**Background**

A garden brand that sells online wants a robotic lawn mower for owners of large, uneven lawns. They don't want to bury a boundary wire or call an installer. The mower arrives by parcel, starts from an app and lives outdoors from spring to autumn. Parcel damage and water faults are the usual causes of returns in this trade.

**Goals**

- Cut 3,500 m² completely within two days, working ten hours a day and charging itself in between.
- Find its way without a wire, also under trees and beside walls, and notice people, animals and obstacles.
- Set the cutting height from the app, from 25 to 65 mm at least.
- Climb slopes of 40 %.
- Run at no more than 60 dB(A).
- Let the owner change blades and battery with a screwdriver and a hex key. Damaged outside pieces must be replaceable singly.

**Constraints**

- At most 750 x 500 x 320 mm and 16 kg, ready to mow.
- 36 V battery. The brand's existing dock supplies 42 V and 8 A. It meets two contacts that face down, 61 mm above the ground and 36 mm apart between centres, reached from ahead.
- IP66: rain, dew, dust, clippings and a garden hose.
- Safety standard EN 50636-2-107. A blow from any side, lifting or a hand on the stop control must be sensed, and the blades must then rest within 2 s.
- Run into a fixed object at full speed without damage.
- Survive drops of 0.8 m in its carton.
- 20,000 mowers a year.
- The maker moulds plastics and rubber, casts, presses, machines, bends and welds metal, prints prototypes, and builds circuit boards. Its suppliers offer motors, gearing, bearings, seals, springs, battery packs, sensors and radio modules.

# The design

## What the lawn asks

Area sets cut, speed and battery together. A 260 mm cut at 0.5 m/s covers 0.26 × 0.5 × 3,600 = 468 m²/h. With a fifth lost to overlap and turns, that is 374 m²/h, so 3,500 m² takes 9.4 h.

At full blade load the mower draws about 175 W: 144 W for the blades (4 A × 36 V), the rest for wheels, their brakes and electronics. An 8 Ah pack holds 288 Wh and lasts 1.5 h with a tenth in reserve. Six charges of about 1.25 h bring the job to 17 h, inside the 20 h allowed.

I estimate 14 kg. On a 40 % slope, gravity asks 137 × 0.371 = 51 N and rolling about 13 N.

## A sealed chassis under a shell that feels

| Choice | Taken | Alternative | Why it loses |
|---|---|---|---|
| Drive | two rear wheels, two casters | four driven wheels | about 2.4 kg more: 16.4 kg against 16 |
| Cutting | one 260 mm disc | two 140 mm discs | two motors and seals to lift; 4,500 rpm for equal tip speed |
| Height | lift the cutter alone | lift the chassis on its wheels | lifts 137 N instead of 19 N, and takes 40 of the 320 mm height |
| Contact | whole shell floats | bumper on the nose | feels only ahead; lifting needs its own sensing |

A tub and lid hold battery, motors and main electronics. The loose shell takes blows, sun and styling, and comes apart into hood, panels, band, fenders and skirt.

## Pulling 14 kg up a wet bank

Each drive wheel needs 64 × 0.0825 / 2 = 2.6 N m. A 35 W brushless motor on a 60:1 planetary gearbox gives 4 N m, 8 at peak. At 58 rpm the 165 mm wheel runs at 0.5 m/s.

Shorted windings brake the wheels only while there is power; without it, the mower could roll downhill. So a spring-applied brake sits behind each motor. On a 40 % slope each wheel has 51 × 0.0825 / 2 = 2.1 N m to hold, and 0.1 N m at the motor gives 0.1 × 60 = 6 N m there. The two brakes take 60 of the 70 mm between the motors and weigh 0.34 kg.

The gearbox doesn't carry the wheel. A 12 mm shaft in two 6001 bearings does. If the mower lands on one wheel at three times its weight, 412 N, the outer bearing sees 412 × 43 / 16 = 1.1 kN, against a static rating of about 2.4 kN. The shaft bends at 412 × 27 / 170 = 65 MPa there, and at 412 × 23 / 149 = 64 MPa in the circlip groove beside it; even three times that, for the notch, stays below 303's yield of about 240 MPa.

Each caster turns on one bent 8 mm rod that is both spindle and axle. The same 412 N on one caster bends it at 412 × 32 / 50 = 264 MPa, above the 205 MPa or so at which annealed 304 yields. It needs cold-drawn rod with a higher yield, or a thicker one.

## Blades that give way, at a height that moves

Three blades swing on a disc that a 120 W motor drives directly at 2,400 rpm. The tips run at 33 m/s; 0.45 N m gives 3.5 N there. Direct drive leaves no belt or gear to add noise. Nothing but the motor brakes the disc, by shorted windings. If power fails, a relay falls closed and shorts them; without it, the disc would coast. A die-cast flange carries the motor's heat to fins above the disc. The shield's side combs reach 8 mm below the blades and move with them.

Motor and disc hang in a cup on two 8 mm rods, with a Tr10 x 2 screw in line between them. The cutter's 19 N hangs about 84 mm from the rods. Over bushes 34 mm apart that presses 47 N at each end, and friction adds about 19 N. The drive is rated 150 N, which asks about 0.16 N m at the screw. The gearmotor's 0.18 N m through 20:44 teeth gives 0.36. The screw locks itself, and 3 mm/s covers 20 to 75 mm in 18 s. A bellows seals the moving cup to the tub.

## Knowing a bump from a lift

Three posts carry the shell. In each, a coil spring bends when the shell is pushed, and a plunger rises when it is lifted. Magnets and Hall sensors read both through the lid, so they need no hole in it.

Lifting starts at 28 N of shell weight plus 12 N of spring, far below the mower's 137 N. After 8 mm the grip bears under the tub's handle and a keeper under its nose, so the ball sockets never carry the chassis.

On the nose, a bump is soft for 4.25 mm. Then two rubber buffers meet the tub.

The stop cap hangs loose on four sprung stems, whose springs push back with 13 to 18 N. It opens two switches. One lies in the relay loop that cuts all motors, in series with the safety key; the controller compares the other.

## Seeing, charging and keeping dry

Satellite positioning alone fails under trees, so a LiDAR and a camera join the RTK receiver. The antenna sits highest, in a puck on top. The LiDAR looks through the dark front band.

The dock meets two nickel-plated brass contacts under the nose. The charge board blocks the way to the pack, in both directions, until the controller opens it.

Most long harnesses follow the tub's sides, and the blade motor's cable has a loop for the stroke. Shell leads plug into five M12 sockets, each with its own coding, and one SMA socket. Three boards outside the tub are potted.

## What the main pieces are made of

| Pieces | Material | Process and what it asks |
|---|---|---|
| Hood, panels, fenders, skirt, stop cap, puck | ASA | moulded; 3 or 2.5 mm walls, draft, screws from below |
| Front band, light guide | PC | moulded; a slide forms the band's light slot |
| Tub, shield, rims | PP-GF30 | moulded; slides form the tub's drive seats |
| Lid, battery cover | PC-ABS | moulded |
| Cup, height frame, disc, caster sockets, grip, keeper, handle | PA6-GF30 | moulded; straight lands at bearing and bush seats |
| Tyres | TPE | moulded over the rims |
| Axle housings, motor flange | aluminium A380 | die-cast; 0.5 mm stock, faced and bored in one chucking |
| Wheel shafts; wheel hubs | stainless 303; sintered stainless | turned and ground; pressed to shape |
| Disc hub | aluminium 6061-T6 | turned |
| Caster spindles | stainless 304 | bent rod |
| Blades | stainless 420 | blanked, hardened, ground |
| Motor plates, bellows ring | galvanised steel | stamped flat |
| Bellows, boots; buffers | EPDM | pressed; die-cut |
| Gear, post caps, ball studs; pinion, plungers | acetal; PA6 | moulded |

At 20,000 a year, moulds and dies suit most shapes. Motors, gearboxes, brakes, lead screw, bearings, seals, battery, sensors and modules are bought.

## Building it, and opening it again

1. Contacts, handle, drive units and casters go onto the tub.
2. Bellows, rods and cup follow from above; shield and blade motor from below; then the height frame.
3. Boards are fitted and plugged, and the lid closes with its posts on nineteen screws.
4. Battery, cover and a leak test come next, then disc and wheels.
5. The shell, built upside down, is plugged in and snapped onto the posts. Grip and keeper lock it.

The battery comes out behind eight screws. Each blade has one screw with a 3 mm hex socket and a locking patch. Four screws release grip and keeper; the shell then pulls off its posts, and its six leads unplug.

## Check against the brief

| Target | Verdict |
|---|---|
| 3,500 m² in 20 h | met by calculation: about 17 h |
| No wire, under trees; notices obstacles | to be tested |
| Height 25 to 65 mm, from the app | range met: 20 to 75 mm, by motor; the computer has Wi-Fi and 4G, but control from the app is to be tested |
| 40 % slope | torque met: 2.6 of 4 N m; grip to be tested |
| 60 dB(A) | to be tested |
| Owner changes blades and battery | met: a screwdriver and a hex key do; threadlocker could be forgotten and let a blade fly, so the blade screws carry a locking patch; it holds fully only once, so every blade set brings new screws |
| Single outside pieces | missed for three: stop dish and antenna base are welded to the inner panel, and the key board is potted in the hood; how to screw on the base, and the dish, whose 4.6 mm rim has no room for screws, and a tray for the key board that unscrews, have to be worked out; the rain wires pull off their pins, and the light guide unscrews with its potted board, as one lamp |
| 750 x 500 x 320 mm | met: 680 x 450 x 290 mm |
| 16 kg | met on the 14 kg estimate; to be weighed |
| 36 V; dock contacts | met: 61 mm high, 36 mm apart |
| IP66 | to be tested |
| Safety standard; blades at rest in 2 s | to be tested |
| Full-speed collision | missed at the fenders' front corners, where a lip may break; elsewhere to be tested |
| Carton drops | open: carton and padding aren't in the model yet and have to be designed, then to be tested |
| 20,000 a year | processes chosen for it |

My trade-offs:

- With two thirds of the weight on the drive wheels, the slope needs a friction of about 0.65: 51 N of gravity and 4 N for the casters' rolling, over 85 N on the drive wheels. Wet grass may not give it, and below about 0.55 the mower also slides on braked wheels; with its nose downhill it slides even above that, as weight shifts to the casters. Grooves of 1.6 mm would soon fill with clippings, so the tyres have open lugs 4 mm high. They are still to be tried on a wet bank, and may mark the lawn. If they slip there, the tread must change or more weight must go onto the drive wheels.
- At the lowest cut the combs run 12 mm above the ground and may catch on bumps. This stays open until tried on an uneven lawn; if they do catch, the lowest cut must rise to the brief's 25 mm, which puts them at 17 mm.
- A full-speed blow uses nearly all the room between shell and tub. On a fender's front corner it may break the small lip that bears on the band. That lip must grow to carry the blow, by a size still to be worked out.

## What still holds up the release

The model that follows lacks three changes: a stop dish and an antenna base that unscrew, a tray for the key board, and fender lips that carry a full-speed blow. All hold up its release, because the brief asks for them. So do the caster rods, until they stand a hard landing, and the carton with its padding, until it is designed and has stood its drops.

design.py (build123d, millimetres) builds the pieces and their assembly, and ends with product, the parts list, where each made piece names the folder of its shop programs. Part 1 of 4:

FILE: design.py
"""Robotic lawn mower, 680 x 450 x 290: a sealed chassis under a floating shell. The nose points to -y; the mower's left is +x."""

import functools
import math

from build123d import *


WALL, THIN, DRAFT = 3, 2.5, 1  # large mouldings, small mouldings, degrees
PILOT, CLEAR, BOSS = 3.1, 4.4, 9  # for 3.9 thread-forming screws
SMALL_PILOT, SMALL_CLEAR, SMALL_BOSS = 2.3, 3.3, 7  # for 2.9 thread-forming screws
BOARD, SEAT_LAND = 1.6, 2.5
CUT = Mode.SUBTRACT

# Shell. A plan is the left half of an outline, from the nose to the tail
CROWN_R, CROWN_Y, CROWN_Z = 600, 60, 275  # the top is a sphere: its radius and its highest point
SHEER = [(-380, 101), (130, 189), (216, 184), (286, 142), (380, 131)]  # (y, z) of the joint between hood and skirts
SHEER_BENDS = (200, 50, 30)
SEAM = [(0, -324), (69, -319), (129, -298), (159, -266), (176, -230), (188, -180), (194, -105), (193, -40), (190, 20), (185, 110), (181, 176), (175, 228), (158, 280), (117, 314), (58, 324), (0, 326)]
CREASE = [(0, -306), (62, -300), (110, -281), (131, -255), (143, -222), (151, -177), (152, -110), (150, -52), (147, 2), (144, 66), (141, 108), (137, 135), (125, 155), (96, 161), (50, 160), (0, 159)]
LEDGE = [(0, -333), (70, -330), (134, -307), (166, -276), (183, -235), (194, -181), (199, -105), (197, -40), (195, 20), (192, 110), (187, 176), (180, 229), (163, 283), (120, 319), (59, 329), (0, 331)]
WAIST = [(0, -339), (70, -333), (134, -313), (171, -280), (187, -237), (196, -181), (201, -105), (199, -40), (197, 20), (194, 110), (189, 176), (182, 230), (165, 285), (122, 324), (60, 335), (0, 337)]
HEM = [(0, -340), (70, -335), (135, -320), (175, -285), (190, -239), (197, -181), (202, -105), (200, -40), (198, 20), (195, 110), (190, 176), (183, 230), (166, 286), (123, 326), (60, 338), (0, 340)]
SEAM_GAP, BEVEL_IN, BEVEL_UP, LEDGE_DOWN = 1.5, 3, 11, 6
SHOULDER_BULGE, CREASE_STEP = 0.02, 1.2
LIGHT_Z, HEM_Z, FLANGE = 81, 47, 12  # light line, lower edge, and how far the skirts reach in under the hood
GROOVE = [(0, -258), (45, -254), (85, -241), (108, -218), (119, -182), (126, -90), (125, -10), (123, 51), (118, 91), (105, 114), (80, 128), (42, 136), (0, 139)]
OUTER_PANEL = [(0, -253), (45, -249), (82, -236), (104, -215), (114, -180), (120, -90), (121, -10), (120, 50), (115, 90), (103, 111), (79, 125), (42, 133), (0, 136)]
INNER_PANEL = [(0, -232), (39, -228), (68, -219), (85, -202), (92, -172), (98, -90), (99, -28), (98, 35), (95, 72), (85, 91), (66, 103), (35, 108), (0, 109)]
RECESS, PANEL_GAP, PANEL_POST = 5, 1.2, 12
FENDER_TOP = [(140, -294), (169, -291), (184, -285), (196, -269), (203, -243), (205, -218), (207, -185), (208, -146), (186, -90), (140, -90)]
FENDER_EDGE = [(140, -297), (169, -294), (189, -287), (200, -269), (206, -245), (208, -218), (210, -184), (211, -143), (188, -86), (140, -86)]
FENDER_FOOT = [(140, -327), (161, -325), (186, -317), (198, -303), (206, -288), (213, -258), (217, -195), (215, -85), (190, -25), (140, -25)]
FENDER_CREASES = (0, 1, 2, 4, 7, 8, 9)
FENDER_UP, FENDER_FOOT_Z, FENDER_RIM = 5, 60, 3
FENDER_X, FENDER_LEAN, SILL_Y, JOINT_GAP = 150, 7, 26, 0.5  # at the hem: its inner face, and its joint with the rear skirt
LIP_W, LIP_H, DATUM_D = 14, 8, BOSS - 0.3  # the fender's rim runs on over the band; the pocket that locates a skirt on the hood
BROW_Y, BROW_W, BROW_H = (30, 230), 5, 5  # the bead over each wheel arch
NOTCH_W, NOTCH_TOP_W, NOTCH_Z = 192, 176, 66
LIGHT_W, LIGHT_H, LIGHT_DEPTH, LIGHT_SEAM_X = 296, 4, 20, 92
GUIDE_Z, GUIDE_TOP = LIGHT_Z - LIGHT_H / 2 + 0.1, LIGHT_Z + LIGHT_H / 2 - 0.1
TROUGH_GAP, TROUGH_WALL, TROUGH_RIM, LIGHT_RESIN_Z = 0.8, 1.8, 74.5, 75.5  # round the light board
REST_Y, REST_D = 18, 6  # a pad under the middle of the inner panel
RAIN_W, RAIN_L, RAIN_Y, RAIN_Z, RAIN_FOOT, RAIN_BLEND = 55, 19, -286, 155, (3.5, 7), 0.5  # the recess in the nose; its walls slope in at their foot
EYE_W, EYE_H, EYE_Y, EYE_Z = 40, 6, -276.2, 165.5  # the dark strip in its rear wall is the camera's glass
RAIN_PINS, RAIN_PIN_D = [(-14, -291), (14, -291)], 3
STOP_Y, STOP_D, STOP_TOP, STOP_TRAVEL, DISH_D = -84, 102, 15, 3.2, 120
DISH_SEAT, DISH_FLOOR, STEM_X, STEM_D, STEM_HOLE = -3.6, -16, 26, 8, 8.8
STEMS, DISH_HOLES = [(x, y) for x in (STEM_X, -STEM_X) for y in (STEM_X, -STEM_X)], [(8, -44), (16, 40)]  # the drain, and the way for the lead's plug
STOP_HEM = DISH_FLOOR + 1.5 * STOP_TRAVEL  # pressed at its rim, the cap rocks on the far stems' washers, and its middle sinks by half the travel
STOP_BOARD, STOP_BOARD_Z, STOP_BOARD_SCREWS, SWITCH_X = (36, 24, 3), -9, [(13, 7.5), (-13, -7.5)], 7
STOP_WELL, STOP_WELL_TOP, STOP_RESIN_Z, STOP_PADS = (38, 26, 4), -3.5, -4.5, (-3, 7.5)
PUCK_Y, PUCK_D, PUCK_TOP, COLLAR_D = 78, 98, 15.3, 114
PUCK_SEAT, PUCK_FLOOR, PUCK_SCREW_R, PUCK_WELL = -3.4, -1, 41.5, -5.5
CONSOLE_W, CONSOLE_Y, CONSOLE_Z, KEY_Y = 116, 238, 178, 257  # keypad and safety key, sunk in the tail
KEYS_X, KEY_D, SAFETY_X, SAFETY_D, KEY_BOARD_Z = (-33, -13, 7), 11, 33, 14, 167.5
TACT_H, KEY_GAP, KEY_WEB = 5, 0.3, 0.7  # the switches under the keys are PTS645, 6 x 6 x 5, and trip after 0.25
KEYPAD, KEY_WELL, KEY_WELL_RIM, KEY_RESIN_Z, KEY_PADS = (60, 20, 5), (112, 32, 4), 161.5, 163, [(31, 9), (31, -9)]
KEY_BOARD_SCREWS = [(-49, 250), (49, 250), (-49, 266), (49, 266)]
BAND_SCREWS = [(70, -303), (118, -286), (-70, -303), (-118, -286)]
FENDER_SCREWS = [(166, -205), (177, -115), (176, -15)]
SKIRT_SCREWS = [(172, 55), (165, 180), (35, 309), (-172, 55), (-165, 180), (-35, 309)]
OUTER_PANEL_SCREWS = [(s * x, y) for s in (1, -1) for x, y in ((60, -234), (106, -130), (110, -20), (104, 80))]
INNER_PANEL_SCREWS = [(s * x, y) for s in (1, -1) for x, y in ((62, -200), (82, -90), (80, 30))]
LIGHT_SCREWS = [(55, -321.5), (112, -308), (-55, -321.5), (-112, -308)]
SENSOR_Y, SENSOR_Z, LIDAR_EARS, LENS_X, LENS_D, LENS_Z = -302, 103, (-24, 24), 14, 11, -10  # the LiDAR's ears, under the band's shelf, and its lenses
LIDAR_FACE, CAMERA_EARS = -25, [(-28, 24), (28, 24)]
SHELF_W, SHELF_Y = 208, -296

# Wheels
AXLE_Y, TYRE_D, TYRE_W, TYRE_X, CAP_PROUD = 210, 165, 40, 205, 2  # the width is over the cap
AXLE_Z = TYRE_D / 2
TREADS, TREAD_DEPTH, TYRE_T = 24, 4, 9  # lugs on each side

# Chassis
TUB_W, TUB_L, TUB_Y, TUB_R, RIM_Z = 284, 540, 5, (55, 28), 135
FLOOR_Z, WELL_Y, WELL_Z = 105, 106, 45  # underside over the cutter; front and underside of the well for battery and drives
NOSE_W, NOSE_L, NOSE_Y, NOSE_Z = 76, 58, -228, 62
GROOVE_W, GROOVE_Z, CHANNEL_W, GASKET_H, TONGUE_Z, EAR_Z = 4, 130, 7, 4.2, 133, 121
EAR_X, FRONT_EAR_Y, REAR_EAR_Y = 152.5, -275.5, 285.5
LID_SCREWS = [(s * EAR_X, y) for s in (1, -1) for y in (-170, -90, -10, 75, 160)] + [(s * x, y) for s in (1, -1) for x, y in ((152.3, 251), (133.3, -256.3))] + [(44, FRONT_EAR_Y), (-44, FRONT_EAR_Y), (102, REAR_EAR_Y), (0, REAR_EAR_Y), (-102, REAR_EAR_Y)]
HANDLE_SCREWS, HANDLE_H = [(x, REAR_EAR_Y) for x in (65, 79, -65, -79)], 18
DECK_Z, LID_TOP = 150, 236
HUMP = [(-150, DECK_Z), (-90, 216), (5, LID_TOP), (108, LID_TOP), (194, 182), (203, DECK_Z)]  # (y, z) of the lid over cutter and main board
PORTS = {"LiDAR": (-36, -165), "camera": (36, -165), "light": (66, -165), "stop": (16, 216), "keys": (46, 216)}  # M12 sockets, IEC 61076-2-101, each with a coding of its own
PORT_THREAD, PORT_TAIL, PORT_FACE, PORT_DEPTH, PORT_PLUG_TOP = 16, 15, 4, 9, 38
AERIAL, AERIAL_THREAD, AERIAL_TAIL, AERIAL_TOP, AERIAL_PLUG_TOP = (-45, 216), 6.35, 15, 8.5, 24  # SMA socket, 1/4-36
VENT = (0, 255)
BAY_W, BAY_L, BAY_Y, BAY_TOP, LEAD_X = 236, 56, 150, 130, 104
PACK_W, PACK_L, PACK_H, PACK_PLAY, PAD_H, COVER_Z = 230, 54, 83, 0.8, 5.5, 42.8
PAD, BAY_GASKET, BAY_GASKET_T, COVER_EDGE = (40, 30, 4), (1.1, 6.1), 3, 10.7
COVER_SCREWS = [(s * (BAY_W / 2 + COVER_EDGE), BAY_Y) for s in (1, -1)] + [(x, BAY_Y + s * (BAY_L / 2 + COVER_EDGE)) for x in (-85, 0, 85) for s in (1, -1)]
RECEPTACLE_EARS, RECEPTACLE_Z, RECEPTACLE_TOP, POLE_Y, POLE_D = [(0, 21), (0, -21)], 140.5, 147, 3.6, 3.5
MAIN_W, MAIN_L, MAIN_Z = 180, 76, 145
MAIN_SCREWS = [(x, y) for x in (-85, 0, 85) for y in (-22, 22)]
COMPUTER, COMPUTER_SCREWS, MODULE_Z = (-85, -145), [(x, y) for x in (-38, 38) for y in (-28, 28)], 116
RECEIVER, RECEIVER_SCREWS = (-116, 52), [(0, -22), (0, 22)]
CHARGE, CHARGE_BOARD, CHARGE_SCREWS = (105, -145), (44, 56, 3), [(x, y) for x in (-17.5, 17.5) for y in (-23.5, 23.5)]
CONTACT_X, CONTACT_Y, CONTACT_PITCH, CONTACT_W, CONTACT_T = 18, -222, 14, 16, 1
CONTACT_FLAT, CONTACT_LIP, CONTACT_BEND, CONTACT_R = 38, 8, 35, 2

# Drive units, along their own z from the tub's seat outward
SEAT_X, SPIGOT_D, SPIGOT_H, FLANGE_T, FLANGE_SCREW_R = 150, 60, 8, 5, 41
PLATE_T, PLATE_SCREW_R, GEARBOX_SCREW_R, GEARBOX_D, GEARBOX_L, WHEEL_MOTOR_L = 2, 25.5, 17.5, 42, 50, 55
GEARBOX_Z, GEARBOX_PILOT, WHEEL_RATIO = -SPIGOT_H - PLATE_T, 25, 60
BRAKE_D, BRAKE_L = 38, 30  # spring-applied, behind each wheel motor
B6001, B608, B626 = (12, 28, 8), (8, 22, 7), (6, 19, 6)  # bore, outside, width
PLATE_D, AXLE_SPACER, BEARING_GRIP = 59.4, (16, 12.2), 0.01  # the shaft is 12 m5
FACE_STOCK = 0.5  # on a die casting's face that the lathe cuts
BORE_GROOVE, SHAFT_GROOVE = (29.4, 1.3), (11.5, 1.1)  # for circlips DIN 472 28 x 1.2 and DIN 471 12 x 1
AXLE_BEARINGS, AXLE_SEAL_Z, SEAL_OD, SEAL_W, HOUSING_END, NOSE_BORE = (8, 24), 34, 22, 7, 43, 16
COLLAR_Z, SHAFT_COLLAR, COUPLING_D, COUPLING_END = -6, 16, 8, 10.5
KEY_W, KEY_L, KEY_Z, KEY_FLOOR, KEYWAY_TO, KEYWAY_END, CHIP_HOLE = 3, 12, -0.5, 2.2, 5.4, 5.8, 3.5  # parallel key DIN 6885 A 3 x 3 x 12
HUB_Z, HUB_L, HUB_AF, HUB_FLANGE, FLATS_AF, SHAFT_END, CENTRE_HOLE = 45, 14.5, 18, 2.5, 10, 72, 2.5
WASHER_Z = HUB_Z + HUB_L + 0.2  # the nut clamps on the shaft's step, not on the plastic rim
WHEEL_Z, SPOKES, CAP_D = TYRE_X - SEAT_X, 6, 36

# Casters
CASTER_X, CASTER_Y, CASTER_D, CASTER_W, TRAIL = 114, -224, 80, 42, 25
WIRE_D, WIRE_R, WIRE_SIDE, WIRE_ARM_Z, WIRE_TOP, WIRE_END, WIRE_THREAD = 8, 10, 32, 88, 140, -23, 12
SPACER_D, SPACER_BORE, SPACER_L, COLLAR_L, SWIVEL_Z = 12, 8.2, 12, 6, 104
SHOULDER_PLAY = 0.2  # for each bearing: the nuts clamp the inner rings on the spacer, and don't load the balls
SOCKET_D, SOCKET_TURN, SOCKET_SCREW_R, SOCKET_SCREW_ANGLES, TOWER_Z = 28, 27, 25, (180, 75, -75), 142

# Cutter, up from the blades' underside
CUT_D, CUT_LOW, CUT_HIGH, CUT_Z, OVERRUN, CUTTER_Y = 260, 20, 75, 45, 2, -35
BLADES, PIVOT_R, BLADE_L, BLADE_W, BLADE_T, BLADE_HOLE, BLADE_BEVEL = 3, 105, 35, 18, 0.6, 6.3, 15
BLADE_SOCKET = (3, 2.4)  # across flats and depth, in the head of the blade screw
BLADE_RELIEF = (3.1, 1.2)  # diameter and length, between its thread and its shoulder
BLADE_REACH = round(math.sqrt((CUT_D / 2) ** 2 - (BLADE_W / 2) ** 2) - PIVOT_R, 1)
DISC_R, DISC_Z, DISC_CENTRE_Z, DISC_SCREW_R = 118, 1.5, 8, 13
DISC_HUB_D, DISC_HUB_T, DISC_PILOT_D, DISC_BOSS_D, DISC_HUB_TOP, DISC_SET_Z, MOTOR_SHAFT_D = 36, 7, 14, 18, 24, 21, 8
CUP_D, CUP_Z, MOTOR_SEAL_Z, MOTOR_Z, YOKE_Z, CUP_TOP = 90, 29, 25, 33, 121, 131
MOTOR_D, MOTOR_L, MOTOR_SCREW_R, SHIELD_SCREW_R, SQUEEZED = 57, 62, 19, 38, 1.2
SHIELD_R, SHIELD_HEM, SHIELD_BACK, SHIELD_Z = 144, 12, 137, CUP_Z - SQUEEZED - THIN
GUARD_T, GUARD_Z, GUARD_X, GUARD_SLOT, GUARD_PITCH, GUARD_SLOTS = 4, -8, 81, 7, 11, 4  # the comb on each side of the blades
PLATFORM_D, FLANGE_BORE, STEP_R, SINK_Z, FIN_RADII, FIN_H = 60, 20, 33.4, SHIELD_Z - WALL, (46, 55.5, 65), 8  # the motor's flange
INSERT_D, INSERT_L = 5.6, 8  # the hole for a heat-set insert M4, 6.3 over its knurl
YOKE = [(s * x, y) for s in (1, -1) for x, y in [(44, -12), (59, 42), (58, 93), (38, 93), (28, 88), (17, 88), (8, 99)][::s]]
SCREW_Y, SCREW_D, SCREW_LEAD, NUT_SCREW_X, HOME = 84, 10, 2, 10.5, (-50, 50)
RODS, ROD_D, ROD_CHAMFER, SLEEVE_Z, SLEEVE_L = [(45, SCREW_Y), (-45, SCREW_Y)], 8, 0.5, 99, 42  # in line with the screw, so that its push can't cock the slide
ROD_SLOT, BUSH_SEAT = 1.2, 10.06  # the right rod finds its own distance from the left one
DRUM_D, DRUM_Z, RING_SCREW_R, FOOT_Z = 132, 131, 69, CUT_LOW - OVERRUN + SLEEVE_Z - 1
RING_D, RING_BORE, RING_T, RING_BEAD = 150, 118, 2, (62, 63.6, 1.55)  # the clamp ring of the bellows, and the bead that it presses
FRAME_W, FRAME_L, FRAME_Y, FRAME_FOOT, FRAME_Z, FRAME_SCREWS = 172, 104, 87, 118, 212, [(x, y) for x in (94, -94) for y in (49, 121)]
TOP_STOP_Z = CUT_HIGH + OVERRUN + SLEEVE_Z + SLEEVE_L + 1
ROD_TOP = TOP_STOP_Z + 7
LEAD_BEARING_Z, LEAD_FLOAT = FRAME_Z + WALL - B626[2], 0.5  # the screw stands on its foot bush, and rises against this bearing
MODULE, PINION_TEETH, GEAR_TEETH, GEAR_W, GEAR_Z, PINION_ANGLE, BACKLASH = 1, 20, 44, 8, 219, 45, 0.3
GEAR_CLIP_Z = GEAR_Z + GEAR_W + 0.3
LIFT_MOTOR_OFF, LIFT_MOTOR_SCREW_R, LIFT_MOTOR_SCREW_ANGLES, HOME_BOARD_Z = 7, 15.5, (0, 120, 240), 222

# Shell posts, up from the lid's deck
POSTS, LIFT, BUMP, SIDE_BUMP = [(0, -195), (85, 228), (-85, 228)], 8, 8, 6
POST_WELL_D, POST_WELL_Z, POST_EAR, PLUNGER_D, PLUNGER_TOP, SPIGOT = 25, -19, 21, 14, 10, 10.2
BEAD = 0.2  # on the spigots: the spring's end coils are screwed on over it
BUMP_SENSORS, BUMP_GAP = [(-88, -185, 0), (124, 233, 90)], 4  # x, y and the turn of the board
BUFFER, BUFFER_X, BUFFER_T, BUFFER_Z, BUFFER_PAD_Y = (20, 11, 2), 92, 12, 104.5, SHELF_Y - 0.25
BUTT_Y, BUTT_Z = SHELF_Y + BUMP / 2 + BUFFER_T, FLOOR_Z + 1  # the face of the tub that a buffer meets: the second half of a bump goes into the rubber
GRIP_SCREWS, GRIP_TOP, GRIP_H, LEG_D = [(121, 300), (-121, 300)], EAR_Z - HANDLE_H - LIFT, 10, 12.4
GRIP = [(s * x, y) for s in (1, -1) for x, y in [(97, 300), (108, 293.5), (122, 293.5), (122, 306), (100, 320)][::s]]
KEEPER_X, KEEPER_Y, KEEPER_SEAT, KEEPER_TOP, KEEPER_REACH = 62, -288, 135, FLOOR_Z - LIFT, 36
STUD_Z, BALL_D, BALL_Z, SOCKET_Z, SOCKET_EAR, BOOT_D, BOOT_BORE = 32, 10, 48, 44, 16, 18, 17
BOOT_FOOT, BOOT_RIB, BOOT_RIB_Z, BOOT_LIP = 3, 1, 7.5, 1.5  # a boot's thick foot snaps under a rib on the cap, and its lip lies over the stud's flange
HALL_W, HALL_L, HALL_SCREW, MAGNET_D, MAGNET_H, MAGNET_SEAT = 50, 16, 21, 10, 3, 10.15

# Springs: wire, outside, active coils, free length, fitted length
LIFT_SPRING = (1, 21.4, 3, 28, -POST_WELL_Z - WALL)
BEND_SPRING = (2.5, 15, 4, 22, STUD_Z - PLUNGER_TOP)
STOP_SPRING = (0.8, 12, 8, 39, STOP_TOP - THIN - DISH_FLOOR)

# Long-stroke sealed switch: it trips after 0.8
SWITCH_H, SWITCH_PIN, SWITCH_STROKE, SWITCH_PRESS = 10.1, 3.7, 3.3, 3  # top of its pin, the pin's offset and whole stroke, how far the cap presses it
SWITCH_LEGS, SWITCH_CASE = (-4.07, 0, 4.07), (13.3, 5.4, 0.4)

# Boards and their sockets
LIGHT_BOARD = (135, -305, -332, 24)  # half its width, y of its front edge at the ends and in the middle, its depth
HALL_PLUG_X, LIGHT_PADS_X, LIGHT_PADS_BEHIND = 9, (40, -40), 20.5
CHARGE_PLUGS = {"contacts": (-6.5, 19), "main board": (6.5, 19), "control": (0, -24)}
PLUGS = {
    "battery": (84, 0), "charger": (76, -22), "pack": (86, 13), "rear bump": (-86, 11), "post 3": (-86, 0), "charge": (-85.5, -11),
    "left": (22, 32), "left halls": (35.5, 34.5), "right": (-24, 32), "right halls": (-10.5, 34.5), "keys": (-53.5, 34.5), "stop": (-69, 34), "post 2": (-79.5, 34.5),
    "blade": (24, -32), "blade halls": (9.5, -34.5), "height": (-8, -34), "home": (-21, -34.5), "post 1": (-31, -34.5), "light": (-41, -34), "computer": (-53, -34.5), "receiver": (-67, -34.5), "front bump": (-80, -34.5),
}
# Two sockets share a JST series and a number of ways only if their pin-out is the same; the other signal sockets are PH
PLUG_SERIES = {"computer": "EH", "receiver": "EH", "charge": "ZE", "height": "ZE", "light": "GH", "stop": "GH"}

# ---------------------------------------------------------------- features that many pieces share


def slope(degrees):
    return math.tan(math.radians(degrees))


def polar(r, degrees, at=(0, 0)):
    return at[0] + r * math.cos(math.radians(degrees)), at[1] + r * math.sin(math.radians(degrees))


def circle(r, count, start=0):
    return [polar(r, start + k * 360 / count) for k in range(count)]


def polygon(points, plane=Plane.XY):
    return Face(Wire.make_polygon([plane.from_local_coords(tuple(p)) for p in points]))


def profile(*points):
    """A half section of (radius, z) points, to be revolved about z."""
    return polygon(points, Plane.XZ)


def rounded(w, l, r, z=0):
    """A rectangle at height z with round corners; r may be (front, rear)."""
    face = polygon([(-w / 2, -l / 2), (w / 2, -l / 2), (w / 2, l / 2), (-w / 2, l / 2)], Plane.XY.offset(z))
    for side, radius in zip((-1, 1), r if isinstance(r, tuple) else (r, r)):
        if radius:
            face = face.fillet_2d(radius, [v for v in face.vertices() if abs(abs(v.X) - w / 2) < 1e-6 and abs(v.Y - side * l / 2) < 1e-6])
    return face


class Peg(BasePartObject):
    """A round boss, pin or hole: d across at z0, and wider by its draft toward z1."""

    def __init__(self, d, z0, z1, draft=DRAFT, mode=Mode.ADD):
        plane, h = Plane((0, 0, z0), x_dir=(1, 0, 0), z_dir=(0, 0, z1 - z0)), abs(z1 - z0)
        super().__init__(Solid.make_cone(d / 2, d / 2 + h * slope(draft), h, plane) if draft else Solid.make_cylinder(d / 2, h, plane), mode=mode)


class Pilot(Peg):
    """A cored hole for a thread-forming screw: d across at its mouth, and narrower toward its end."""

    def __init__(self, d, mouth, end):
        super().__init__(d, mouth, end, -0.55, CUT)


class Seat(BasePartObject):
    """A moulded seat for a bearing or bush: d across on a straight land at its floor, drafted from there to its mouth."""

    def __init__(self, d, floor, mouth):
        land = floor + math.copysign(SEAT_LAND, mouth - floor)
        section = profile((0, floor), (d / 2, floor), (d / 2, land), (d / 2 + abs(mouth - land) * slope(0.6), mouth), (0, mouth))
        super().__init__(Solid.revolve(section, 360, Axis.Z), mode=CUT)


class Block(BasePartObject):
    """A pad, rib or pocket with round corners: w by l at z0, and wider by its draft toward z1."""

    def __init__(self, w, l, r, z0, z1, draft=DRAFT, mode=Mode.ADD):
        more = abs(z1 - z0) * slope(draft)
        radii = tuple(k and k + more for k in (r if isinstance(r, tuple) else (r, r)))
        ends = rounded(w, l, r, z0), rounded(w + 2 * more, l + 2 * more, radii, z1)
        super().__init__(Solid.make_loft([e.outer_wire() for e in ends], ruled=True) if draft else Solid.extrude(ends[0], (0, 0, z1 - z0)), mode=mode)


def rounded_polygon(points, r, z):
    face = polygon(points, Plane.XY.offset(z))
    return face.fillet_2d(r, face.vertices())


def across(points, plane, length, bends=()):
    """A side or front view, with its inner corners rounded by bends, drawn out evenly to both sides."""
    face = polygon(points, plane)
    for point, radius in zip(points[1:], bends):
        if radius:
            face = face.fillet_2d(radius, [face.vertices().sort_by_distance(plane.from_local_coords(point))[0]])
    return Solid.extrude(face.translate(-plane.z_dir * length / 2), plane.z_dir * length)


# ---------------------------------------------------------------- the skin that hood, panels, band, fenders and skirt are cut from


def crown(x, y, depth=0):
    return CROWN_Z - CROWN_R + math.sqrt((CROWN_R - depth) ** 2 - x * x - (y - CROWN_Y) ** 2)


def on_crown(y):
    """A place on the centreline, square to the top."""
    return Location((0, y, crown(0, y)), (math.degrees(math.asin((CROWN_Y - y) / CROWN_R)), 0, 0))


@functools.cache
def dome(depth=0):
    """All that lies under the top."""
    return Solid.make_sphere(CROWN_R - depth, Plane((0, CROWN_Y, CROWN_Z - CROWN_R), x_dir=(0, 0, -1), z_dir=(1, 0, 0)))


@functools.cache
def panel_dome(depth=0):
    """The same top as a surface patch, for the panels and their seats."""
    grid = [[(x, y, crown(x, y, depth)) for x in range(-220, 221, 20)] for y in range(-350, 351, 25)]
    return Solid.extrude(Face.make_surface_from_array_of_points(grid, tol=0.0005), (0, 0, -290))


@functools.cache
def under_sheer(up=0):
    return across([(y, z + up) for y, z in SHEER] + [(SHEER[-1][0], 0), (SHEER[0][0], 0)], Plane.YZ, 560, SHEER_BENDS)


@functools.cache
def sheer(y):
    return max(point.Z for point, _ in under_sheer().find_intersection_points(Axis((0, y, 400), (0, 0, -1))))


def fine(plan):
    """The same half plan through three times as many points, so that a ring follows the sheer."""
    steps = [math.dist(a, b) for a, b in zip(plan, plan[1:])]
    curve = ring(raised(plan, 0), steps, None).edges().sort_by(Axis.X)[-1].geom_adaptor()
    return [curve.Value(sum(steps[:k]) + step * t / 3).Coord()[:2] for k, step in enumerate(steps) for t in range(3)] + [plan[-1]]


def inset(plan, by):
    """A plan moved inward. One that starts on the centreline is a half, any other is closed."""
    half = abs(plan[0][0]) < 1e-6
    line = [(-plan[1][0], plan[1][1]), *plan, (-plan[-2][0], plan[-2][1])] if half else [plan[-1], *plan, plan[0]]
    normals = [Vector(a[1] - b[1], b[0] - a[0]).normalized() for a, b in zip(line, line[1:])]
    return [tuple(Vector(p) + (m + n) * (by / (1 + m.dot(n))))[:2] for p, m, n in zip(plan, normals, normals[1:])]


def raised(plan, z):
    return [Vector(x, y, z(x, y) if callable(z) else z) for x, y in plan]


def between(a, b, t):
    return [p + (q - p) * t for p, q in zip(a, b)]


def ring(points, steps, creases):
    """The wire through a ring of points: two mirrored halves, or from crease to crease."""
    if creases:
        points = [*points, points[0]]
        runs = [points[a : b + 1] for a, b in zip(creases, [*creases[1:], len(points) - 1])]
        return Wire([Edge.make_spline(run) if len(run) > 2 else Edge.make_line(*run) for run in runs])
    marks = [sum(steps[:k]) for k in range(len(points))]
    ends = [(points[1].X / steps[0], 0, 0), (-points[-2].X / steps[-1], 0, 0)]
    left = Edge.make_spline(points, ends, parameters=marks, scale=False)
    right = Edge.make_spline([Vector(-p.X, p.Y, p.Z) for p in points[::-1]], ends[::-1], parameters=[marks[-1] - m for m in marks[::-1]], scale=False)
    return Wire([left, right])


def hull(*bands, creases=None):
    """A solid lofted through bands of rings, with a crease where two bands meet, and run out straight below and above."""
    low, high = bands[0][0], bands[-1][-1]
    steps = [math.dist(tuple(a)[:2], tuple(b)[:2]) + math.dist(tuple(c)[:2], tuple(d)[:2]) for a, b, c, d in zip(low, low[1:], high, high[1:])]
    bands = [([Vector(p.X, p.Y, 10) for p in low], low), *bands, (high, [Vector(p.X, p.Y, 330) for p in high])]
    wires = [[ring(points, steps, creases) for points in band] for band in bands]
    sides = [face for band in wires for face in Shell.make_loft(band, ruled=len(band) == 2).faces()]
    return Solid(Shell([Face(wires[0][0]), *sides, Face(wires[-1][-1])])).fix()


def prism(plan):
    steps = [math.dist(a, b) for a, b in zip(plan, plan[1:])]
    return Solid.extrude(Face(ring(raised(plan, 10), steps, None)), (0, 0, 320))


def nose_recess(wall):
    (inward, up), w, l = RAIN_FOOT, RAIN_W - 2 + 2 * wall, RAIN_L - 2 + 2 * wall
    floor = rounded(w - 2 * inward, l - inward, 4 + wall, RAIN_Z - wall).translate((0, -inward / 2, 0))
    walls = [rounded(w + 2 * z * slope(5), l + 2 * z * slope(5), 6 + wall + z * slope(5), RAIN_Z + z) for z in (up - wall / 4, 30)]
    return Solid.make_loft([face.outer_wire() for face in (floor, *walls)], ruled=True).translate((0, RAIN_Y, 0))


def eye_slot(length=8):
    """From inside the recess's rear wall, ahead."""
    with BuildPart(mode=Mode.PRIVATE) as slot:
        with BuildSketch(Plane.XZ.offset(-EYE_Y - WALL - 1)):
            with Locations((0, EYE_Z)):
                SlotOverall(EYE_W, EYE_H)
        extrude(amount=length)
    return slot.part


@functools.cache
def hood_body(wall=0):
    """The hood as a solid, or the room that lies a wall inside it."""
    seam = raised(inset(fine(SEAM), wall), lambda x, y: sheer(y) + SEAM_GAP - 0.4 * wall)
    bevel = raised(inset(fine(SEAM), BEVEL_IN + wall), lambda x, y: sheer(y) + BEVEL_UP - 0.4 * wall)
    crease = [Vector(*p, crown(*c) - CREASE_STEP - 0.7 * wall) for p, c in zip(inset(fine(CREASE), 0.7 * wall), fine(CREASE))]
    bulge = [Vector(0, 0, (q - p).length * SHOULDER_BULGE) for p, q in zip(bevel, crease)]
    shoulder = [[p + b * 4 * t * (1 - t) for p, b in zip(between(bevel, crease, t), bulge)] for t in (0, 0.5, 1)]
    step = [Vector(*p, c.Z + 6) for p, c in zip(inset(fine(CREASE), 0.7 * wall + 0.6), crease)]
    groove = [raised(inset(GROOVE, by - wall), lambda x, y: crown(x, y) + up) for by, up in ((1.6, -16), (-0.6, 6))]
    with BuildPart() as body:
        add(hull((between(seam, bevel, -0.8), bevel), shoulder, (shoulder[-1], step)))
        add(dome(wall), mode=Mode.INTERSECT)
        add(hull(groove).cut(dome(RECESS + wall)), mode=CUT)
        add(nose_recess(wall), mode=CUT)
        if not wall:
            fillet([edge for edge in body.edges(Select.LAST) if abs(crown(*tuple(edge @ 0.5)[:2]) - (edge @ 0.5).Z) < 0.01 and abs((edge @ 0.5).Y - RAIN_Y) < RAIN_L], RAIN_BLEND)
        with Locations((0, CONSOLE_Y + 45)):
            Block(CONSOLE_W + 2 * wall, 90 + 2 * wall, 10 + wall, CONSOLE_Z - wall, CONSOLE_Z + 60, 3, CUT)
    return body.part


@functools.cache
def skirt_hull(wall=0):
    hem, waist = raised(inset(fine(HEM), wall), HEM_Z), raised(inset(fine(WAIST), wall), LIGHT_Z)
    ledge = raised(inset(fine(LEDGE), wall), lambda x, y: sheer(y) - LEDGE_DOWN - wall / 2)
    top = raised(inset(fine(SEAM), 3 + 0.7 * wall), lambda x, y: sheer(y) + 3 - 0.7 * wall)
    return hull((between(hem, waist, -0.2), waist), (waist, ledge), (ledge, top))


@functools.cache
def skirt_body(wall=0):
    return skirt_hull(wall) & under_sheer(-wall)


def fender_side(shift=0):
    """All that lies outside the fender's inner face."""
    face = [(FENDER_X + shift + (z - HEM_Z) * slope(FENDER_LEAN), z) for z in (0, 150)]
    return across([*face, (face[1][0], 240), (260, 240), (260, 0)], Plane.XZ, 800)


def sill_joint(shift=0):
    return Plane((0, SILL_Y + shift, HEM_Z), z_dir=(0, 1, slope(FENDER_LEAN)))


@functools.cache
def fender_body(wall=0):
    hem = raised(inset(FENDER_FOOT, wall - FENDER_RIM - 0.5), HEM_Z - 8)
    rim = raised(inset(FENDER_FOOT, wall - FENDER_RIM + 0.5), FENDER_FOOT_Z - FENDER_RIM - wall / 3)
    foot = raised(inset(FENDER_FOOT, wall), FENDER_FOOT_Z - wall / 2)
    edge = raised(inset(FENDER_EDGE, wall), lambda x, y: sheer(y) - wall / 2)
    top = raised(inset(FENDER_TOP, wall * 0.7), lambda x, y: sheer(y) + FENDER_UP - wall)
    seat = [raised(inset(fine(SEAM), by - wall), lambda x, y: sheer(y) + up) for by, up in ((-1, -12), (-4, 12))]
    with BuildPart() as body:
        add(hull((hem, rim), (rim, foot), (foot, edge), (edge, between(edge, top, 1.6)), creases=FENDER_CREASES))
        add(fender_side(wall - 0.01), mode=Mode.INTERSECT)
        add(skirt_hull(wall))
        add(under_sheer(FENDER_UP - wall), mode=Mode.INTERSECT)
        add(hull(seat).cut(under_sheer(-wall)), mode=CUT)  # where the hood sits
    return body.part


def skirt_seat(place):
    """Where a boss of the hood stands on a skirt's flange."""
    return Location((*place, sheer(place[1]) - 1.8))


def panel_seat(place):
    """Where a panel's post stands in the hood."""
    return Location((*place, crown(*place, WALL) - PANEL_POST))


def skirt_shell(body, screws, shelf=False):
    """A skirt all round: its wall, the flange under the hood, and a lobe with a spot face at each screw. The first of them fits the hood's boss."""
    with BuildPart() as opening:
        add(prism(inset(SEAM, FLANGE)))
        with Locations(*screws):
            Peg(18, 0, 340, 0, CUT)
        if shelf:
            with Locations((0, SHELF_Y - 20)):
                Block(SHELF_W, 40, 0, 0, 340, 0, CUT)
    with BuildPart() as shell:
        add(body(0))
        add(body(WALL), mode=CUT)
        add(opening.part, mode=CUT)
        split(bisect_by=Plane.XY.offset(HEM_Z))
        with Locations(*map(skirt_seat, screws)):
            Peg(13, -WALL, 0.3)
            Peg(DATUM_D, 0, 6, 5, CUT)
            Peg(CLEAR, -WALL, 0, 0, CUT)
        with Locations(*map(skirt_seat, screws[1:])):
            Peg(BOSS + 0.6, 0, 6, 5, CUT)
    return shell.part


def posts_under(body, seats, d, pilot):
    """Cored bosses that hang from a wall down to the seats; body is the solid inside that wall's middle."""
    with BuildPart() as posts:
        with Locations(*seats):
            Peg(d, 0, 60, 0.5)
            Pilot(pilot, 0, 60)
        add(body, mode=Mode.INTERSECT)
    return posts.part


# ---------------------------------------------------------------- shell


def make_hood():
    skirt_screws = BAND_SCREWS + SKIRT_SCREWS + GRIP_SCREWS + [(s * x, y) for s in (1, -1) for x, y in FENDER_SCREWS]
    sockets = [Location((x + s * SOCKET_EAR, y, DECK_Z + SOCKET_Z)) for x, y in POSTS for s in (1, -1)]
    keeper = [Location((s * KEEPER_X, KEEPER_Y, KEEPER_SEAT)) for s in (1, -1)]
    camera = [Location((x, EYE_Y + y, EYE_Z)) for x, y in CAMERA_EARS]
    magnets = [Location((x, y, DECK_Z + BUMP_GAP)) for x, y, _ in BUMP_SENSORS]
    under = CONSOLE_Z - WALL
    cups = [panel_seat(p) for p in OUTER_PANEL_SCREWS + INNER_PANEL_SCREWS]
    with BuildPart(mode=Mode.PRIVATE) as wells:
        with Locations(*cups):
            Peg(13.5, -WALL, 20)
        add(dome(RECESS + WALL / 2), mode=Mode.INTERSECT)
    with BuildPart() as hood:
        add(hood_body())
        add(hood_body(WALL), mode=CUT)
        add(under_sheer(SEAM_GAP), mode=CUT)
        add(posts_under(hood_body(WALL / 2), [*map(skirt_seat, skirt_screws), *sockets, *keeper], BOSS - 0.5, PILOT))
        add(posts_under(hood_body(WALL / 2), camera, SMALL_BOSS - 0.5, SMALL_PILOT))
        add(eye_slot(), mode=CUT)
        add(wells.part)  # for the panels' posts
        add(posts_under(hood_body(WALL / 2), magnets, MAGNET_D + 3.5, MAGNET_D - 1.5))  # over the bump sensors
        with Locations(*magnets):
            Peg(MAGNET_SEAT, 0, MAGNET_H, 0, CUT)
        with Locations(*cups):
            Peg(8.6, 0, 25, 2, CUT)
            Peg(CLEAR, -WALL, 0, 0, CUT)
        with Locations((0, STOP_Y + 3)):
            Peg(DISH_D - 4, 200, 290, 0, CUT)
        with Locations((0, PUCK_Y)):
            Peg(PUCK_D - 4, 200, 290, 0, CUT)
        with Locations((0, REST_Y)):
            Peg(REST_D, crown(0, REST_Y, WALL + 0.3), crown(0, REST_Y, RECESS + 1), 5)
        with Locations(*RAIN_PINS):
            Peg(RAIN_PIN_D - 0.08, RAIN_Z - WALL, RAIN_Z, 0, CUT)
        with Locations((0, RAIN_PINS[0][1])):
            Peg(2, RAIN_Z - WALL, RAIN_Z, 0, CUT)  # drain
        with Locations((0, KEY_Y)):  # the key board is potted in this well
            Block(KEY_WELL[0] + 4, KEY_WELL[1] + 4, KEY_WELL[2] + 2, KEY_WELL_RIM, under + 1)
            Block(*KEY_WELL, under, KEY_WELL_RIM, DRAFT, CUT)
        with Locations(*KEY_BOARD_SCREWS):
            Peg(SMALL_BOSS, KEY_BOARD_Z, CONSOLE_Z - 1)
            Pilot(SMALL_PILOT, KEY_BOARD_Z, CONSOLE_Z - 1.6)
        with Locations(*[(x, KEY_Y) for x in KEYS_X]):
            Peg(KEY_D + 0.8, CONSOLE_Z - WALL, CONSOLE_Z, 2, CUT)
        with Locations((SAFETY_X, KEY_Y)):
            Peg(SAFETY_D + 5, CONSOLE_Z + 5, CONSOLE_Z - 1)
            Peg(SAFETY_D + 5, under - 2, under + 1)  # the key's hole is blind
            Peg(SAFETY_D, under, CONSOLE_Z + 5, 0.5, CUT)
    return hood.part


def top_panel(outline, screws, hole=None):
    with BuildPart() as panel:
        add(prism(outline))
        if hole:
            add(prism(hole), mode=CUT)
        add(panel_dome(), mode=Mode.INTERSECT)
        add(panel_dome(WALL), mode=CUT)
        add(posts_under(panel_dome(WALL / 2), map(panel_seat, screws), 8, PILOT))
        for y, d, seat, bore in ((PUCK_Y, COLLAR_D, PUCK_SEAT, PUCK_D - 5), (STOP_Y, DISH_D, DISH_SEAT, STOP_D + 10)):
            seating = profile((0, -9), (bore / 2 - 2, -9), (bore / 2, seat), (d / 2 + 0.05, seat), (d / 2 + 2, 2), (0, 2))
            add(on_crown(y) * Solid.revolve(seating, 360, Axis.Z), mode=CUT)
    return panel.part


def make_outer_panel():
    return top_panel(OUTER_PANEL, OUTER_PANEL_SCREWS, inset(INNER_PANEL, -PANEL_GAP / 2))


def make_inner_panel():
    return top_panel(inset(INNER_PANEL, PANEL_GAP / 2), INNER_PANEL_SCREWS)


def light_slot(more=0):
    return Pos(0, -340, LIGHT_Z) * Solid.extrude(Plane.XZ.offset(-60) * rounded(LIGHT_W + 2 * more, LIGHT_H + 2 * more, 0), (0, -120, 0))


def band_notch(more=0):
    half = [(NOTCH_W / 2 + more + 2, HEM_Z - 5), (NOTCH_TOP_W / 2 + more, NOTCH_Z + more)]
    return across(half + [(-x, z) for x, z in half[::-1]], Plane.XZ, 120, (3, 3)).translate((0, -340, 0))


def make_front_band():
    """Polycarbonate with a dye that is black to the eye and passes infrared: it is the LiDAR's window."""
    ears = [(x, SENSOR_Y, SENSOR_Z) for x in LIDAR_EARS]
    lights = [(x, y, GUIDE_TOP) for x, y in LIGHT_SCREWS]
    side = fender_side(-JOINT_GAP)
    with BuildPart(mode=Mode.PRIVATE) as pads:  # they carry the buffers, and their ribs lead the blow into the wall
        with Locations(*[(s * BUFFER_X, BUFFER_PAD_Y - THIN / 2) for s in (1, -1)]):
            Block(BUFFER[0] + 2, THIN, 0, BUFFER_Z - 0.5, RIM_Z, 0.5)
            with GridLocations(BUFFER[0] - 4, 0, 2, 1), Locations((0, -20)):
                Block(1.8, 40, 0, BUFFER_Z - 0.5, RIM_Z, 0.5)
        add(skirt_body(WALL / 2), mode=Mode.INTERSECT)
    with BuildPart() as band:
        add(skirt_shell(skirt_body, BAND_SCREWS, shelf=True))
        split(bisect_by=Plane.XZ.offset(200))
        add([side, side.mirror(Plane.YZ)], mode=CUT)
        add([band_notch(), light_slot()], mode=CUT)
        add(pads.part)
        for seats, d, pilot in ((ears, SMALL_BOSS, SMALL_PILOT), (lights, BOSS, PILOT)):
            add(posts_under(skirt_body(WALL / 2), map(Location, seats), d - 0.5, pilot))
    return band.part


@functools.cache
def make_left_fender():
    """Its lip bears on the hem of the band, which so takes a blow on the fender's nose."""
    a, b = (Vector(point) for point in inset(fine(HEM), -0.5 - WALL / 2)[6:8])
    along = (b - a).normalized()
    with BuildPart() as fender:
        add(skirt_shell(fender_body, FENDER_SCREWS))
        add(fender_side(), mode=Mode.INTERSECT)
        split(bisect_by=sill_joint(), keep=Keep.BOTTOM)
        with Locations(Plane(a + along * ((FENDER_X + 1.4 - a.X) / along.X - LIP_W / 2), x_dir=along, z_dir=(0, 0, 1))):
            Block(LIP_W, WALL, 0.8, HEM_Z, HEM_Z + LIP_H, -2)
    return fender.part


def make_right_fender():
    with BuildPart() as fender:
        add(mirror(make_left_fender(), Plane.YZ, mode=Mode.PRIVATE))
    return fender.part


def skirt_openings(more=0):
    """The wheel arches, and the opening at the tail that leads to the grip."""
    front, top = AXLE_Y - TYRE_D / 2 - BUMP - 5 - more, TYRE_D + 5 + more
    arch = across([(front - 4, 0), (front, top), (AXLE_Y + 50 + more, top), (AXLE_Y + 58 + more, 0)], Plane.YZ, 120, (80, 62))
    grip = across([(78 + more, 0), (62 + more, GRIP_TOP - GRIP_H + more), (-62 - more, GRIP_TOP - GRIP_H + more), (-78 - more, 0)], Plane.XZ, 120, (14, 14))
    return [arch.translate((205, 0, 0)), arch.translate((-205, 0, 0)), grip.translate((0, 360, 0))]


def brow():
    """The bead on the ledge over the left wheel arch."""
    line = [(x, y) for x, y in inset(fine(LEDGE), BROW_W / 2 + 0.2) if BROW_Y[0] < y < BROW_Y[1]]
    sizes = [0.3, *[1] * (len(line) - 2), 0.3]
    return Solid.make_loft([Wire.make_ellipse(k * BROW_H, k * BROW_W / 2, Plane((x, y, sheer(y) - LEDGE_DOWN), x_dir=(0, 0, -1), z_dir=(0, 1, 0))) for (x, y), k in zip(line, sizes)])


def make_rear_skirt():
    bead = brow() & skirt_body(-BROW_H).cut(skirt_body(WALL / 2))
    with BuildPart() as skirt:
        add(skirt_shell(skirt_body, SKIRT_SCREWS + GRIP_SCREWS))
        add([bead, bead.mirror(Plane.YZ)])
        split(bisect_by=sill_joint(JOINT_GAP))
        add(skirt_openings(), mode=CUT)
    return skirt.part


def light_front(x):
    """The front edge of the light board is an arc."""
    half, end, middle, _ = LIGHT_BOARD
    radius = (half**2 + (end - middle) ** 2) / (2 * (end - middle))
    return middle + radius - math.sqrt(radius**2 - x * x)


def light_plan(more=0, z=0):
    x, rows = LIGHT_BOARD[0] + more, (-more, LIGHT_BOARD[3] + more)
    arcs = [Edge.make_three_point_arc(*[(u, light_front(u) + k, z) for u in (-x, 0, x)]) for k in rows]
    return Face(Wire(arcs + [Edge.make_line(*[(u, light_front(u) + k, z) for k in rows]) for u in (x, -x)]))


def light_room(rim):
    """The trough's inside from its rim up: round the board, and over the LEDs behind the guide's plate"""
    with BuildPart(mode=Mode.PRIVATE) as room:
        loft([light_plan(TROUGH_GAP, LIGHT_Z), light_plan(TROUGH_GAP + (LIGHT_Z - rim) * slope(DRAFT), rim)], ruled=True)
        add(prism(WAIST).translate((0, LIGHT_DEPTH, 0)).fuse(Block(LIGHT_W, 800, 0, 0, GUIDE_Z, 0, Mode.PRIVATE)), mode=Mode.INTERSECT)
    return room.part

def make_light_guide():
    outside = TROUGH_GAP + TROUGH_WALL
    with BuildPart() as guide:
        with Locations((0, -310)):
            Block(LIGHT_W - 0.4, 80, 0, GUIDE_Z, GUIDE_TOP, 0)
        add(prism(inset(WAIST, -0.3)), mode=Mode.INTERSECT)
        add(prism(WAIST).translate((0, LIGHT_DEPTH, 0)), mode=CUT)
        with Locations(*[point for point, _ in (min(prism(inset(WAIST, -0.3)).find_intersection_points(Axis((s * LIGHT_SEAM_X, -400, LIGHT_Z), (0, 1, 0))), key=lambda hit: hit[0].Y) for s in (1, -1))]):
            Peg(1.2, -LIGHT_H, LIGHT_H, 0, CUT)  # two fine breaks in the line
        loft([light_plan(outside + 0.15, GUIDE_TOP), light_plan(outside + 0.15, LIGHT_Z), light_plan(outside, TROUGH_RIM)], ruled=True)
        add(light_room(TROUGH_RIM), mode=CUT)
        with Locations(*LIGHT_SCREWS):
            Peg(CLEAR, GUIDE_Z, GUIDE_TOP, 0, CUT)
    return guide.part


def make_lidar_boot():
    """It seals each lens to the band, so that neither dew nor the sender's own light reaches the receiver"""
    face = SENSOR_Y + LIDAR_FACE
    with BuildPart() as boot:
        with Locations(Location((0, face, SENSOR_Z + LENS_Z), (90, 0, 0))):
            Block(2 * LENS_X + LENS_D + 6, LENS_D + 4.6, 7, 0, 12, -2)
            with Locations((LENS_X, 0), (-LENS_X, 0)):
                Peg(LENS_D - 0.3, 0, 12, 2, CUT)
        add(skirt_body(WALL - 0.4), mode=Mode.INTERSECT)
    return boot.part


def make_stop_cap():
    r, inner = STOP_D / 2, STOP_TOP - THIN
    with BuildPart() as cap:
        revolve(profile((0, STOP_TOP + 0.6), (r - 0.8, STOP_TOP), (r, STOP_HEM), (r - THIN, STOP_HEM), (r - THIN - 0.8, inner), (0, inner)))
        fillet(cap.edges().filter_by(GeomType.CIRCLE).sort_by(Axis.Z)[-1], 2.5)
        revolve(profile((7.5, STOP_TOP + 1), (7.9, STOP_TOP + 0.1), (8.3, STOP_TOP + 0.1), (8.7, STOP_TOP + 1)), mode=CUT)  # ring in the middle
        with Locations(*STEMS):  # they hang loose in the dish's floor, so nothing can jam
            Peg(STEM_D, DISH_FLOOR - THIN, inner, 0.5)
            Pilot(PILOT + 0.1, DISH_FLOOR - THIN, inner - 1)
        with Locations((STEM_X, 0), (-STEM_X, 0)):  # a blow lands on these
            Peg(SMALL_BOSS - 0.5, DISH_FLOOR + STOP_TRAVEL, inner, 0.5)
            Pilot(PILOT + 0.1, DISH_FLOOR + STOP_TRAVEL, inner - 1)
        with Locations(*[(s * (SWITCH_X - SWITCH_PIN), 0) for s in (1, -1)]):
            Peg(4, STOP_BOARD_Z + BOARD + SWITCH_H - SWITCH_PRESS + STOP_TRAVEL, inner)
    return cap.part


def make_stop_dish():
    r, bore, under = DISH_D / 2, STOP_D / 2 + 1.8, DISH_FLOOR - THIN
    with BuildPart() as dish:
        revolve(profile((0, under), (bore + 2, under), (bore + 2.6, DISH_SEAT), (r, DISH_SEAT), (r - 0.1, DISH_SEAT + 0.8), (r - 1.8, -1), (r - 4, -0.4), (bore + 1.2, -0.9), (bore, -2.5), (bore - 0.4, DISH_FLOOR), (0, DISH_FLOOR)))
        Block(STOP_WELL[0] + 4, STOP_WELL[1] + 4, STOP_WELL[2] + 2, STOP_WELL_TOP, DISH_FLOOR)  # the stop board is potted in this well
        Block(*STOP_WELL, DISH_FLOOR, STOP_WELL_TOP, DRAFT, CUT)
        with Locations(*STOP_BOARD_SCREWS):
            Peg(SMALL_BOSS - 0.5, STOP_BOARD_Z, DISH_FLOOR)
            Pilot(SMALL_PILOT, STOP_BOARD_Z, under + 1)
        for d, place in [(STEM_HOLE, stem) for stem in STEMS] + [(d, (0, y)) for d, y in DISH_HOLES]:
            with Locations(place):
                Peg(d, under, DISH_FLOOR, 0, CUT)
    return dish.part


def make_puck_base():
    r, well = COLLAR_D / 2, 34.5
    with BuildPart() as base:
        revolve(profile((6.2, PUCK_WELL - THIN), (well + 2.2, PUCK_WELL - THIN), (well + 2.5, PUCK_SEAT), (r, PUCK_SEAT), (r - 0.1, PUCK_SEAT + 0.8), (r - 2, -0.6), (r - 4.5, 0), (PUCK_D / 2 + 1.2, 0), (PUCK_D / 2 + 0.3, PUCK_FLOOR), (well + 0.3, PUCK_FLOOR), (well, PUCK_WELL), (6.2, PUCK_WELL)))
        revolve(profile((46.7, PUCK_FLOOR), (46.7, PUCK_FLOOR - 1.15), (48.7, PUCK_FLOOR - 1.15), (48.7, PUCK_FLOOR)), mode=CUT)  # for an O-ring 94 x 1.5
        with PolarLocations(PUCK_SCREW_R, 3, 30):
            Peg(SMALL_CLEAR, PUCK_SEAT, PUCK_FLOOR, 0, CUT)
    return base.part


def make_puck_cover():
    r = PUCK_D / 2
    with BuildPart() as cover:
        with BuildSketch(Plane.XZ):
            with BuildLine():
                Polyline((r - 6, PUCK_TOP - 3), (r - 3.5, PUCK_TOP - 4.5), (r, PUCK_FLOOR), (r - THIN, PUCK_FLOOR), (r - 5.7, PUCK_TOP - 6), (r - 7, PUCK_TOP - 5.4))
                TangentArc((0, PUCK_TOP), (r - 6, PUCK_TOP - 3), tangent=(1, 0))
                TangentArc((0, PUCK_TOP - THIN), (r - 7, PUCK_TOP - 5.4), tangent=(1, 0))
                Line((0, PUCK_TOP), (0, PUCK_TOP - THIN))
            make_face()
        revolve(axis=Axis.Z)
        with PolarLocations(PUCK_SCREW_R, 3, 30):
            Peg(SMALL_BOSS - 1, PUCK_FLOOR, PUCK_TOP - 4.7)
            Pilot(SMALL_PILOT, PUCK_FLOOR, PUCK_TOP - 6)
    return cover.part


def make_keypad():
    """Its skirt is clamped between hood and board, and keeps the resin from the switches"""
    web, (w, l, r) = CONSOLE_Z - WALL, KEYPAD
    with BuildPart() as pad:
        with Locations((KEYS_X[1], KEY_Y)):
            Block(w, l, r, web + 0.2, KEY_BOARD_Z, 2)
            Block(w - 4, l - 4, r - 2, web - 1.2, KEY_BOARD_Z, 2, CUT)
        with Locations(*[(x, KEY_Y) for x in KEYS_X]):
            Peg(l - 4.8, web + 0.2 - KEY_WEB, web - 1.2, 5, CUT)  # each key hangs on a thin web
            Peg(KEY_D - 0.4, CONSOLE_Z + 2.5, web, 2)
            Peg(5, KEY_BOARD_Z + TACT_H + KEY_GAP, web)
    return pad.part


def make_safety_key():
    """A bung with a magnet: pulled out, it opens the reed switch in the stop circuit"""
    r, top, seat = SAFETY_D / 2 + 0.12, WALL + 5, MAGNET_D / 2 - 0.2
    with BuildPart() as key:
        revolve(profile((seat, 0), (r - 0.5, 0), (r, 0.8), (r + top * slope(0.5), top), (r + 3, top), (r + 2.9, top + 2.5), (0, top + 2.5), (0, top), (3.9, top), (4, MAGNET_H), (seat, MAGNET_H)))
        Block(16, 3, 1, top + 12, top + 2)
    return key.part


def legs(places, foot, seat):
    """Hollow legs, each held by a screw from below: their outsides, and the holes in them."""
    with BuildPart(mode=Mode.PRIVATE) as outsides:
        with Locations(*places):
            Peg(LEG_D, seat, foot)
    with BuildPart(mode=Mode.PRIVATE) as holes:
        with Locations(*places):
            Peg(8, seat - WALL, foot)
            Peg(CLEAR, seat - WALL, seat, 0)
    return outsides.part, holes.part


def make_grip():
    """The hand takes the shell by it: the shell rises, which the posts sense, until the grip bears under the handle"""
    foot = GRIP_TOP - GRIP_H
    outsides, holes = legs(GRIP_SCREWS, foot, skirt_seat(GRIP_SCREWS[0]).position.Z - WALL)
    with BuildPart() as grip:
        loft([rounded_polygon(inset(GRIP, by), 4 - by, z) for by, z in ((1.7, foot), (0.2, foot + 1.5), (0, GRIP_TOP))], ruled=True)
        loft([rounded_polygon(inset(GRIP, by), 4 - by, z) for by, z in ((THIN + 0.2, foot + THIN), (THIN, GRIP_TOP))], ruled=True, mode=CUT)
        with Locations((0, GRIP[0][1] + 10)), GridLocations(34, 0, 6, 1):
            Block(1.6, 17, 0, GRIP_TOP, foot + 1)  # ribs
        add(outsides)
        add(holes, mode=CUT)
    return grip.part


def make_keeper():
    """Its feet reach under the tub: when the shell is lifted they carry the nose of the chassis, and the posts don't"""
    foot, r = KEEPER_TOP - WALL, LEG_D / 2 + 1
    outsides, holes = legs([(s * KEEPER_X, KEEPER_Y) for s in (1, -1)], foot, KEEPER_SEAT)
    with BuildPart() as keeper:
        with BuildSketch(Plane.XY.offset(foot)):
            with Locations(*[(s * KEEPER_X, KEEPER_Y + (KEEPER_REACH - r) / 2) for s in (1, -1)]):
                RectangleRounded(2 * r, KEEPER_REACH + r, 5)
            with Locations((0, KEEPER_Y + 12)):
                Rectangle(2 * KEEPER_X, 10)
        extrude(amount=WALL)
        add(outsides)
        add(holes, mode=CUT)
    return keeper.part


def rain_pin_profile():
    return [(0, 1), (2.2, 1), (2.5, 0.7), (2.5, 0), (RAIN_PIN_D / 2, 0), (RAIN_PIN_D / 2, -10.7), (RAIN_PIN_D / 2 - 0.3, -11), (0, -11)]


def make_rain_pin():
    with BuildPart() as pin:
        revolve(profile(*rain_pin_profile()))
    return pin.part


# ---------------------------------------------------------------- chassis


def tub_plan(more, z):
    return rounded(TUB_W + 2 * more, TUB_L + 2 * more, tuple(r + more for r in TUB_R), z).translate((0, TUB_Y, 0))


def tub_band(inner, outer, z):
    return Face(tub_plan(outer, z).outer_wire(), [tub_plan(inner, z).outer_wire()])


def drive_seat(side):
    return Location((side * SEAT_X, AXLE_Y, AXLE_Z), (0, side * 90, 0))


def socket_seat(side):
    return Location((side * CASTER_X, CASTER_Y, 0), (0, 0, 90 - side * (90 + SOCKET_TURN)))


def socket_screws():
    return [polar(SOCKET_SCREW_R, a) for a in SOCKET_SCREW_ANGLES]


def contact_screws():
    return [(s * CONTACT_X, CONTACT_Y + y) for s in (1, -1) for y in (CONTACT_PITCH / 2, -CONTACT_PITCH / 2)]


def about(centre, places):
    return [(centre[0] + x, centre[1] + y) for x, y in places]


def rod_seats(floor, mouth):
    """Round for the left guide rod, and long for the right one."""
    with BuildPart(mode=Mode.PRIVATE) as seats:
        with Locations(RODS[0]):
            Peg(ROD_D + 0.1, floor, mouth, 0.5)
        with Locations(RODS[1]):
            Block(ROD_D + 0.1 + ROD_SLOT, ROD_D + 0.1, ROD_D / 2, floor, mouth, 0.5)
    return seats.part


def tub_body(wall=0):
    with BuildPart() as body:
        with Locations((0, TUB_Y)):
            Block(TUB_W - 2 * wall, TUB_L - 2 * wall, tuple(r - wall for r in TUB_R), RIM_Z, WELL_Z + wall, -DRAFT)
        add(across([(-300, FLOOR_Z + wall), (WELL_Y - 1 + wall, FLOOR_Z + wall), (WELL_Y + 0.2 + wall, WELL_Z - 5), (-300, WELL_Z - 5)], Plane.YZ, 320, (4 + wall,)), mode=CUT)
        with Locations((0, NOSE_Y)):
            Block(NOSE_W - 2 * wall, NOSE_L - 2 * wall, 8 - wall, NOSE_Z + wall, FLOOR_Z + wall + 1)
        with Locations((0, BAY_Y)):
            Block(BAY_W + 2 * wall, BAY_L + 2 * wall, 4 + wall, BAY_TOP + wall, WELL_Z - 1, 0.75, CUT)
    return body.part
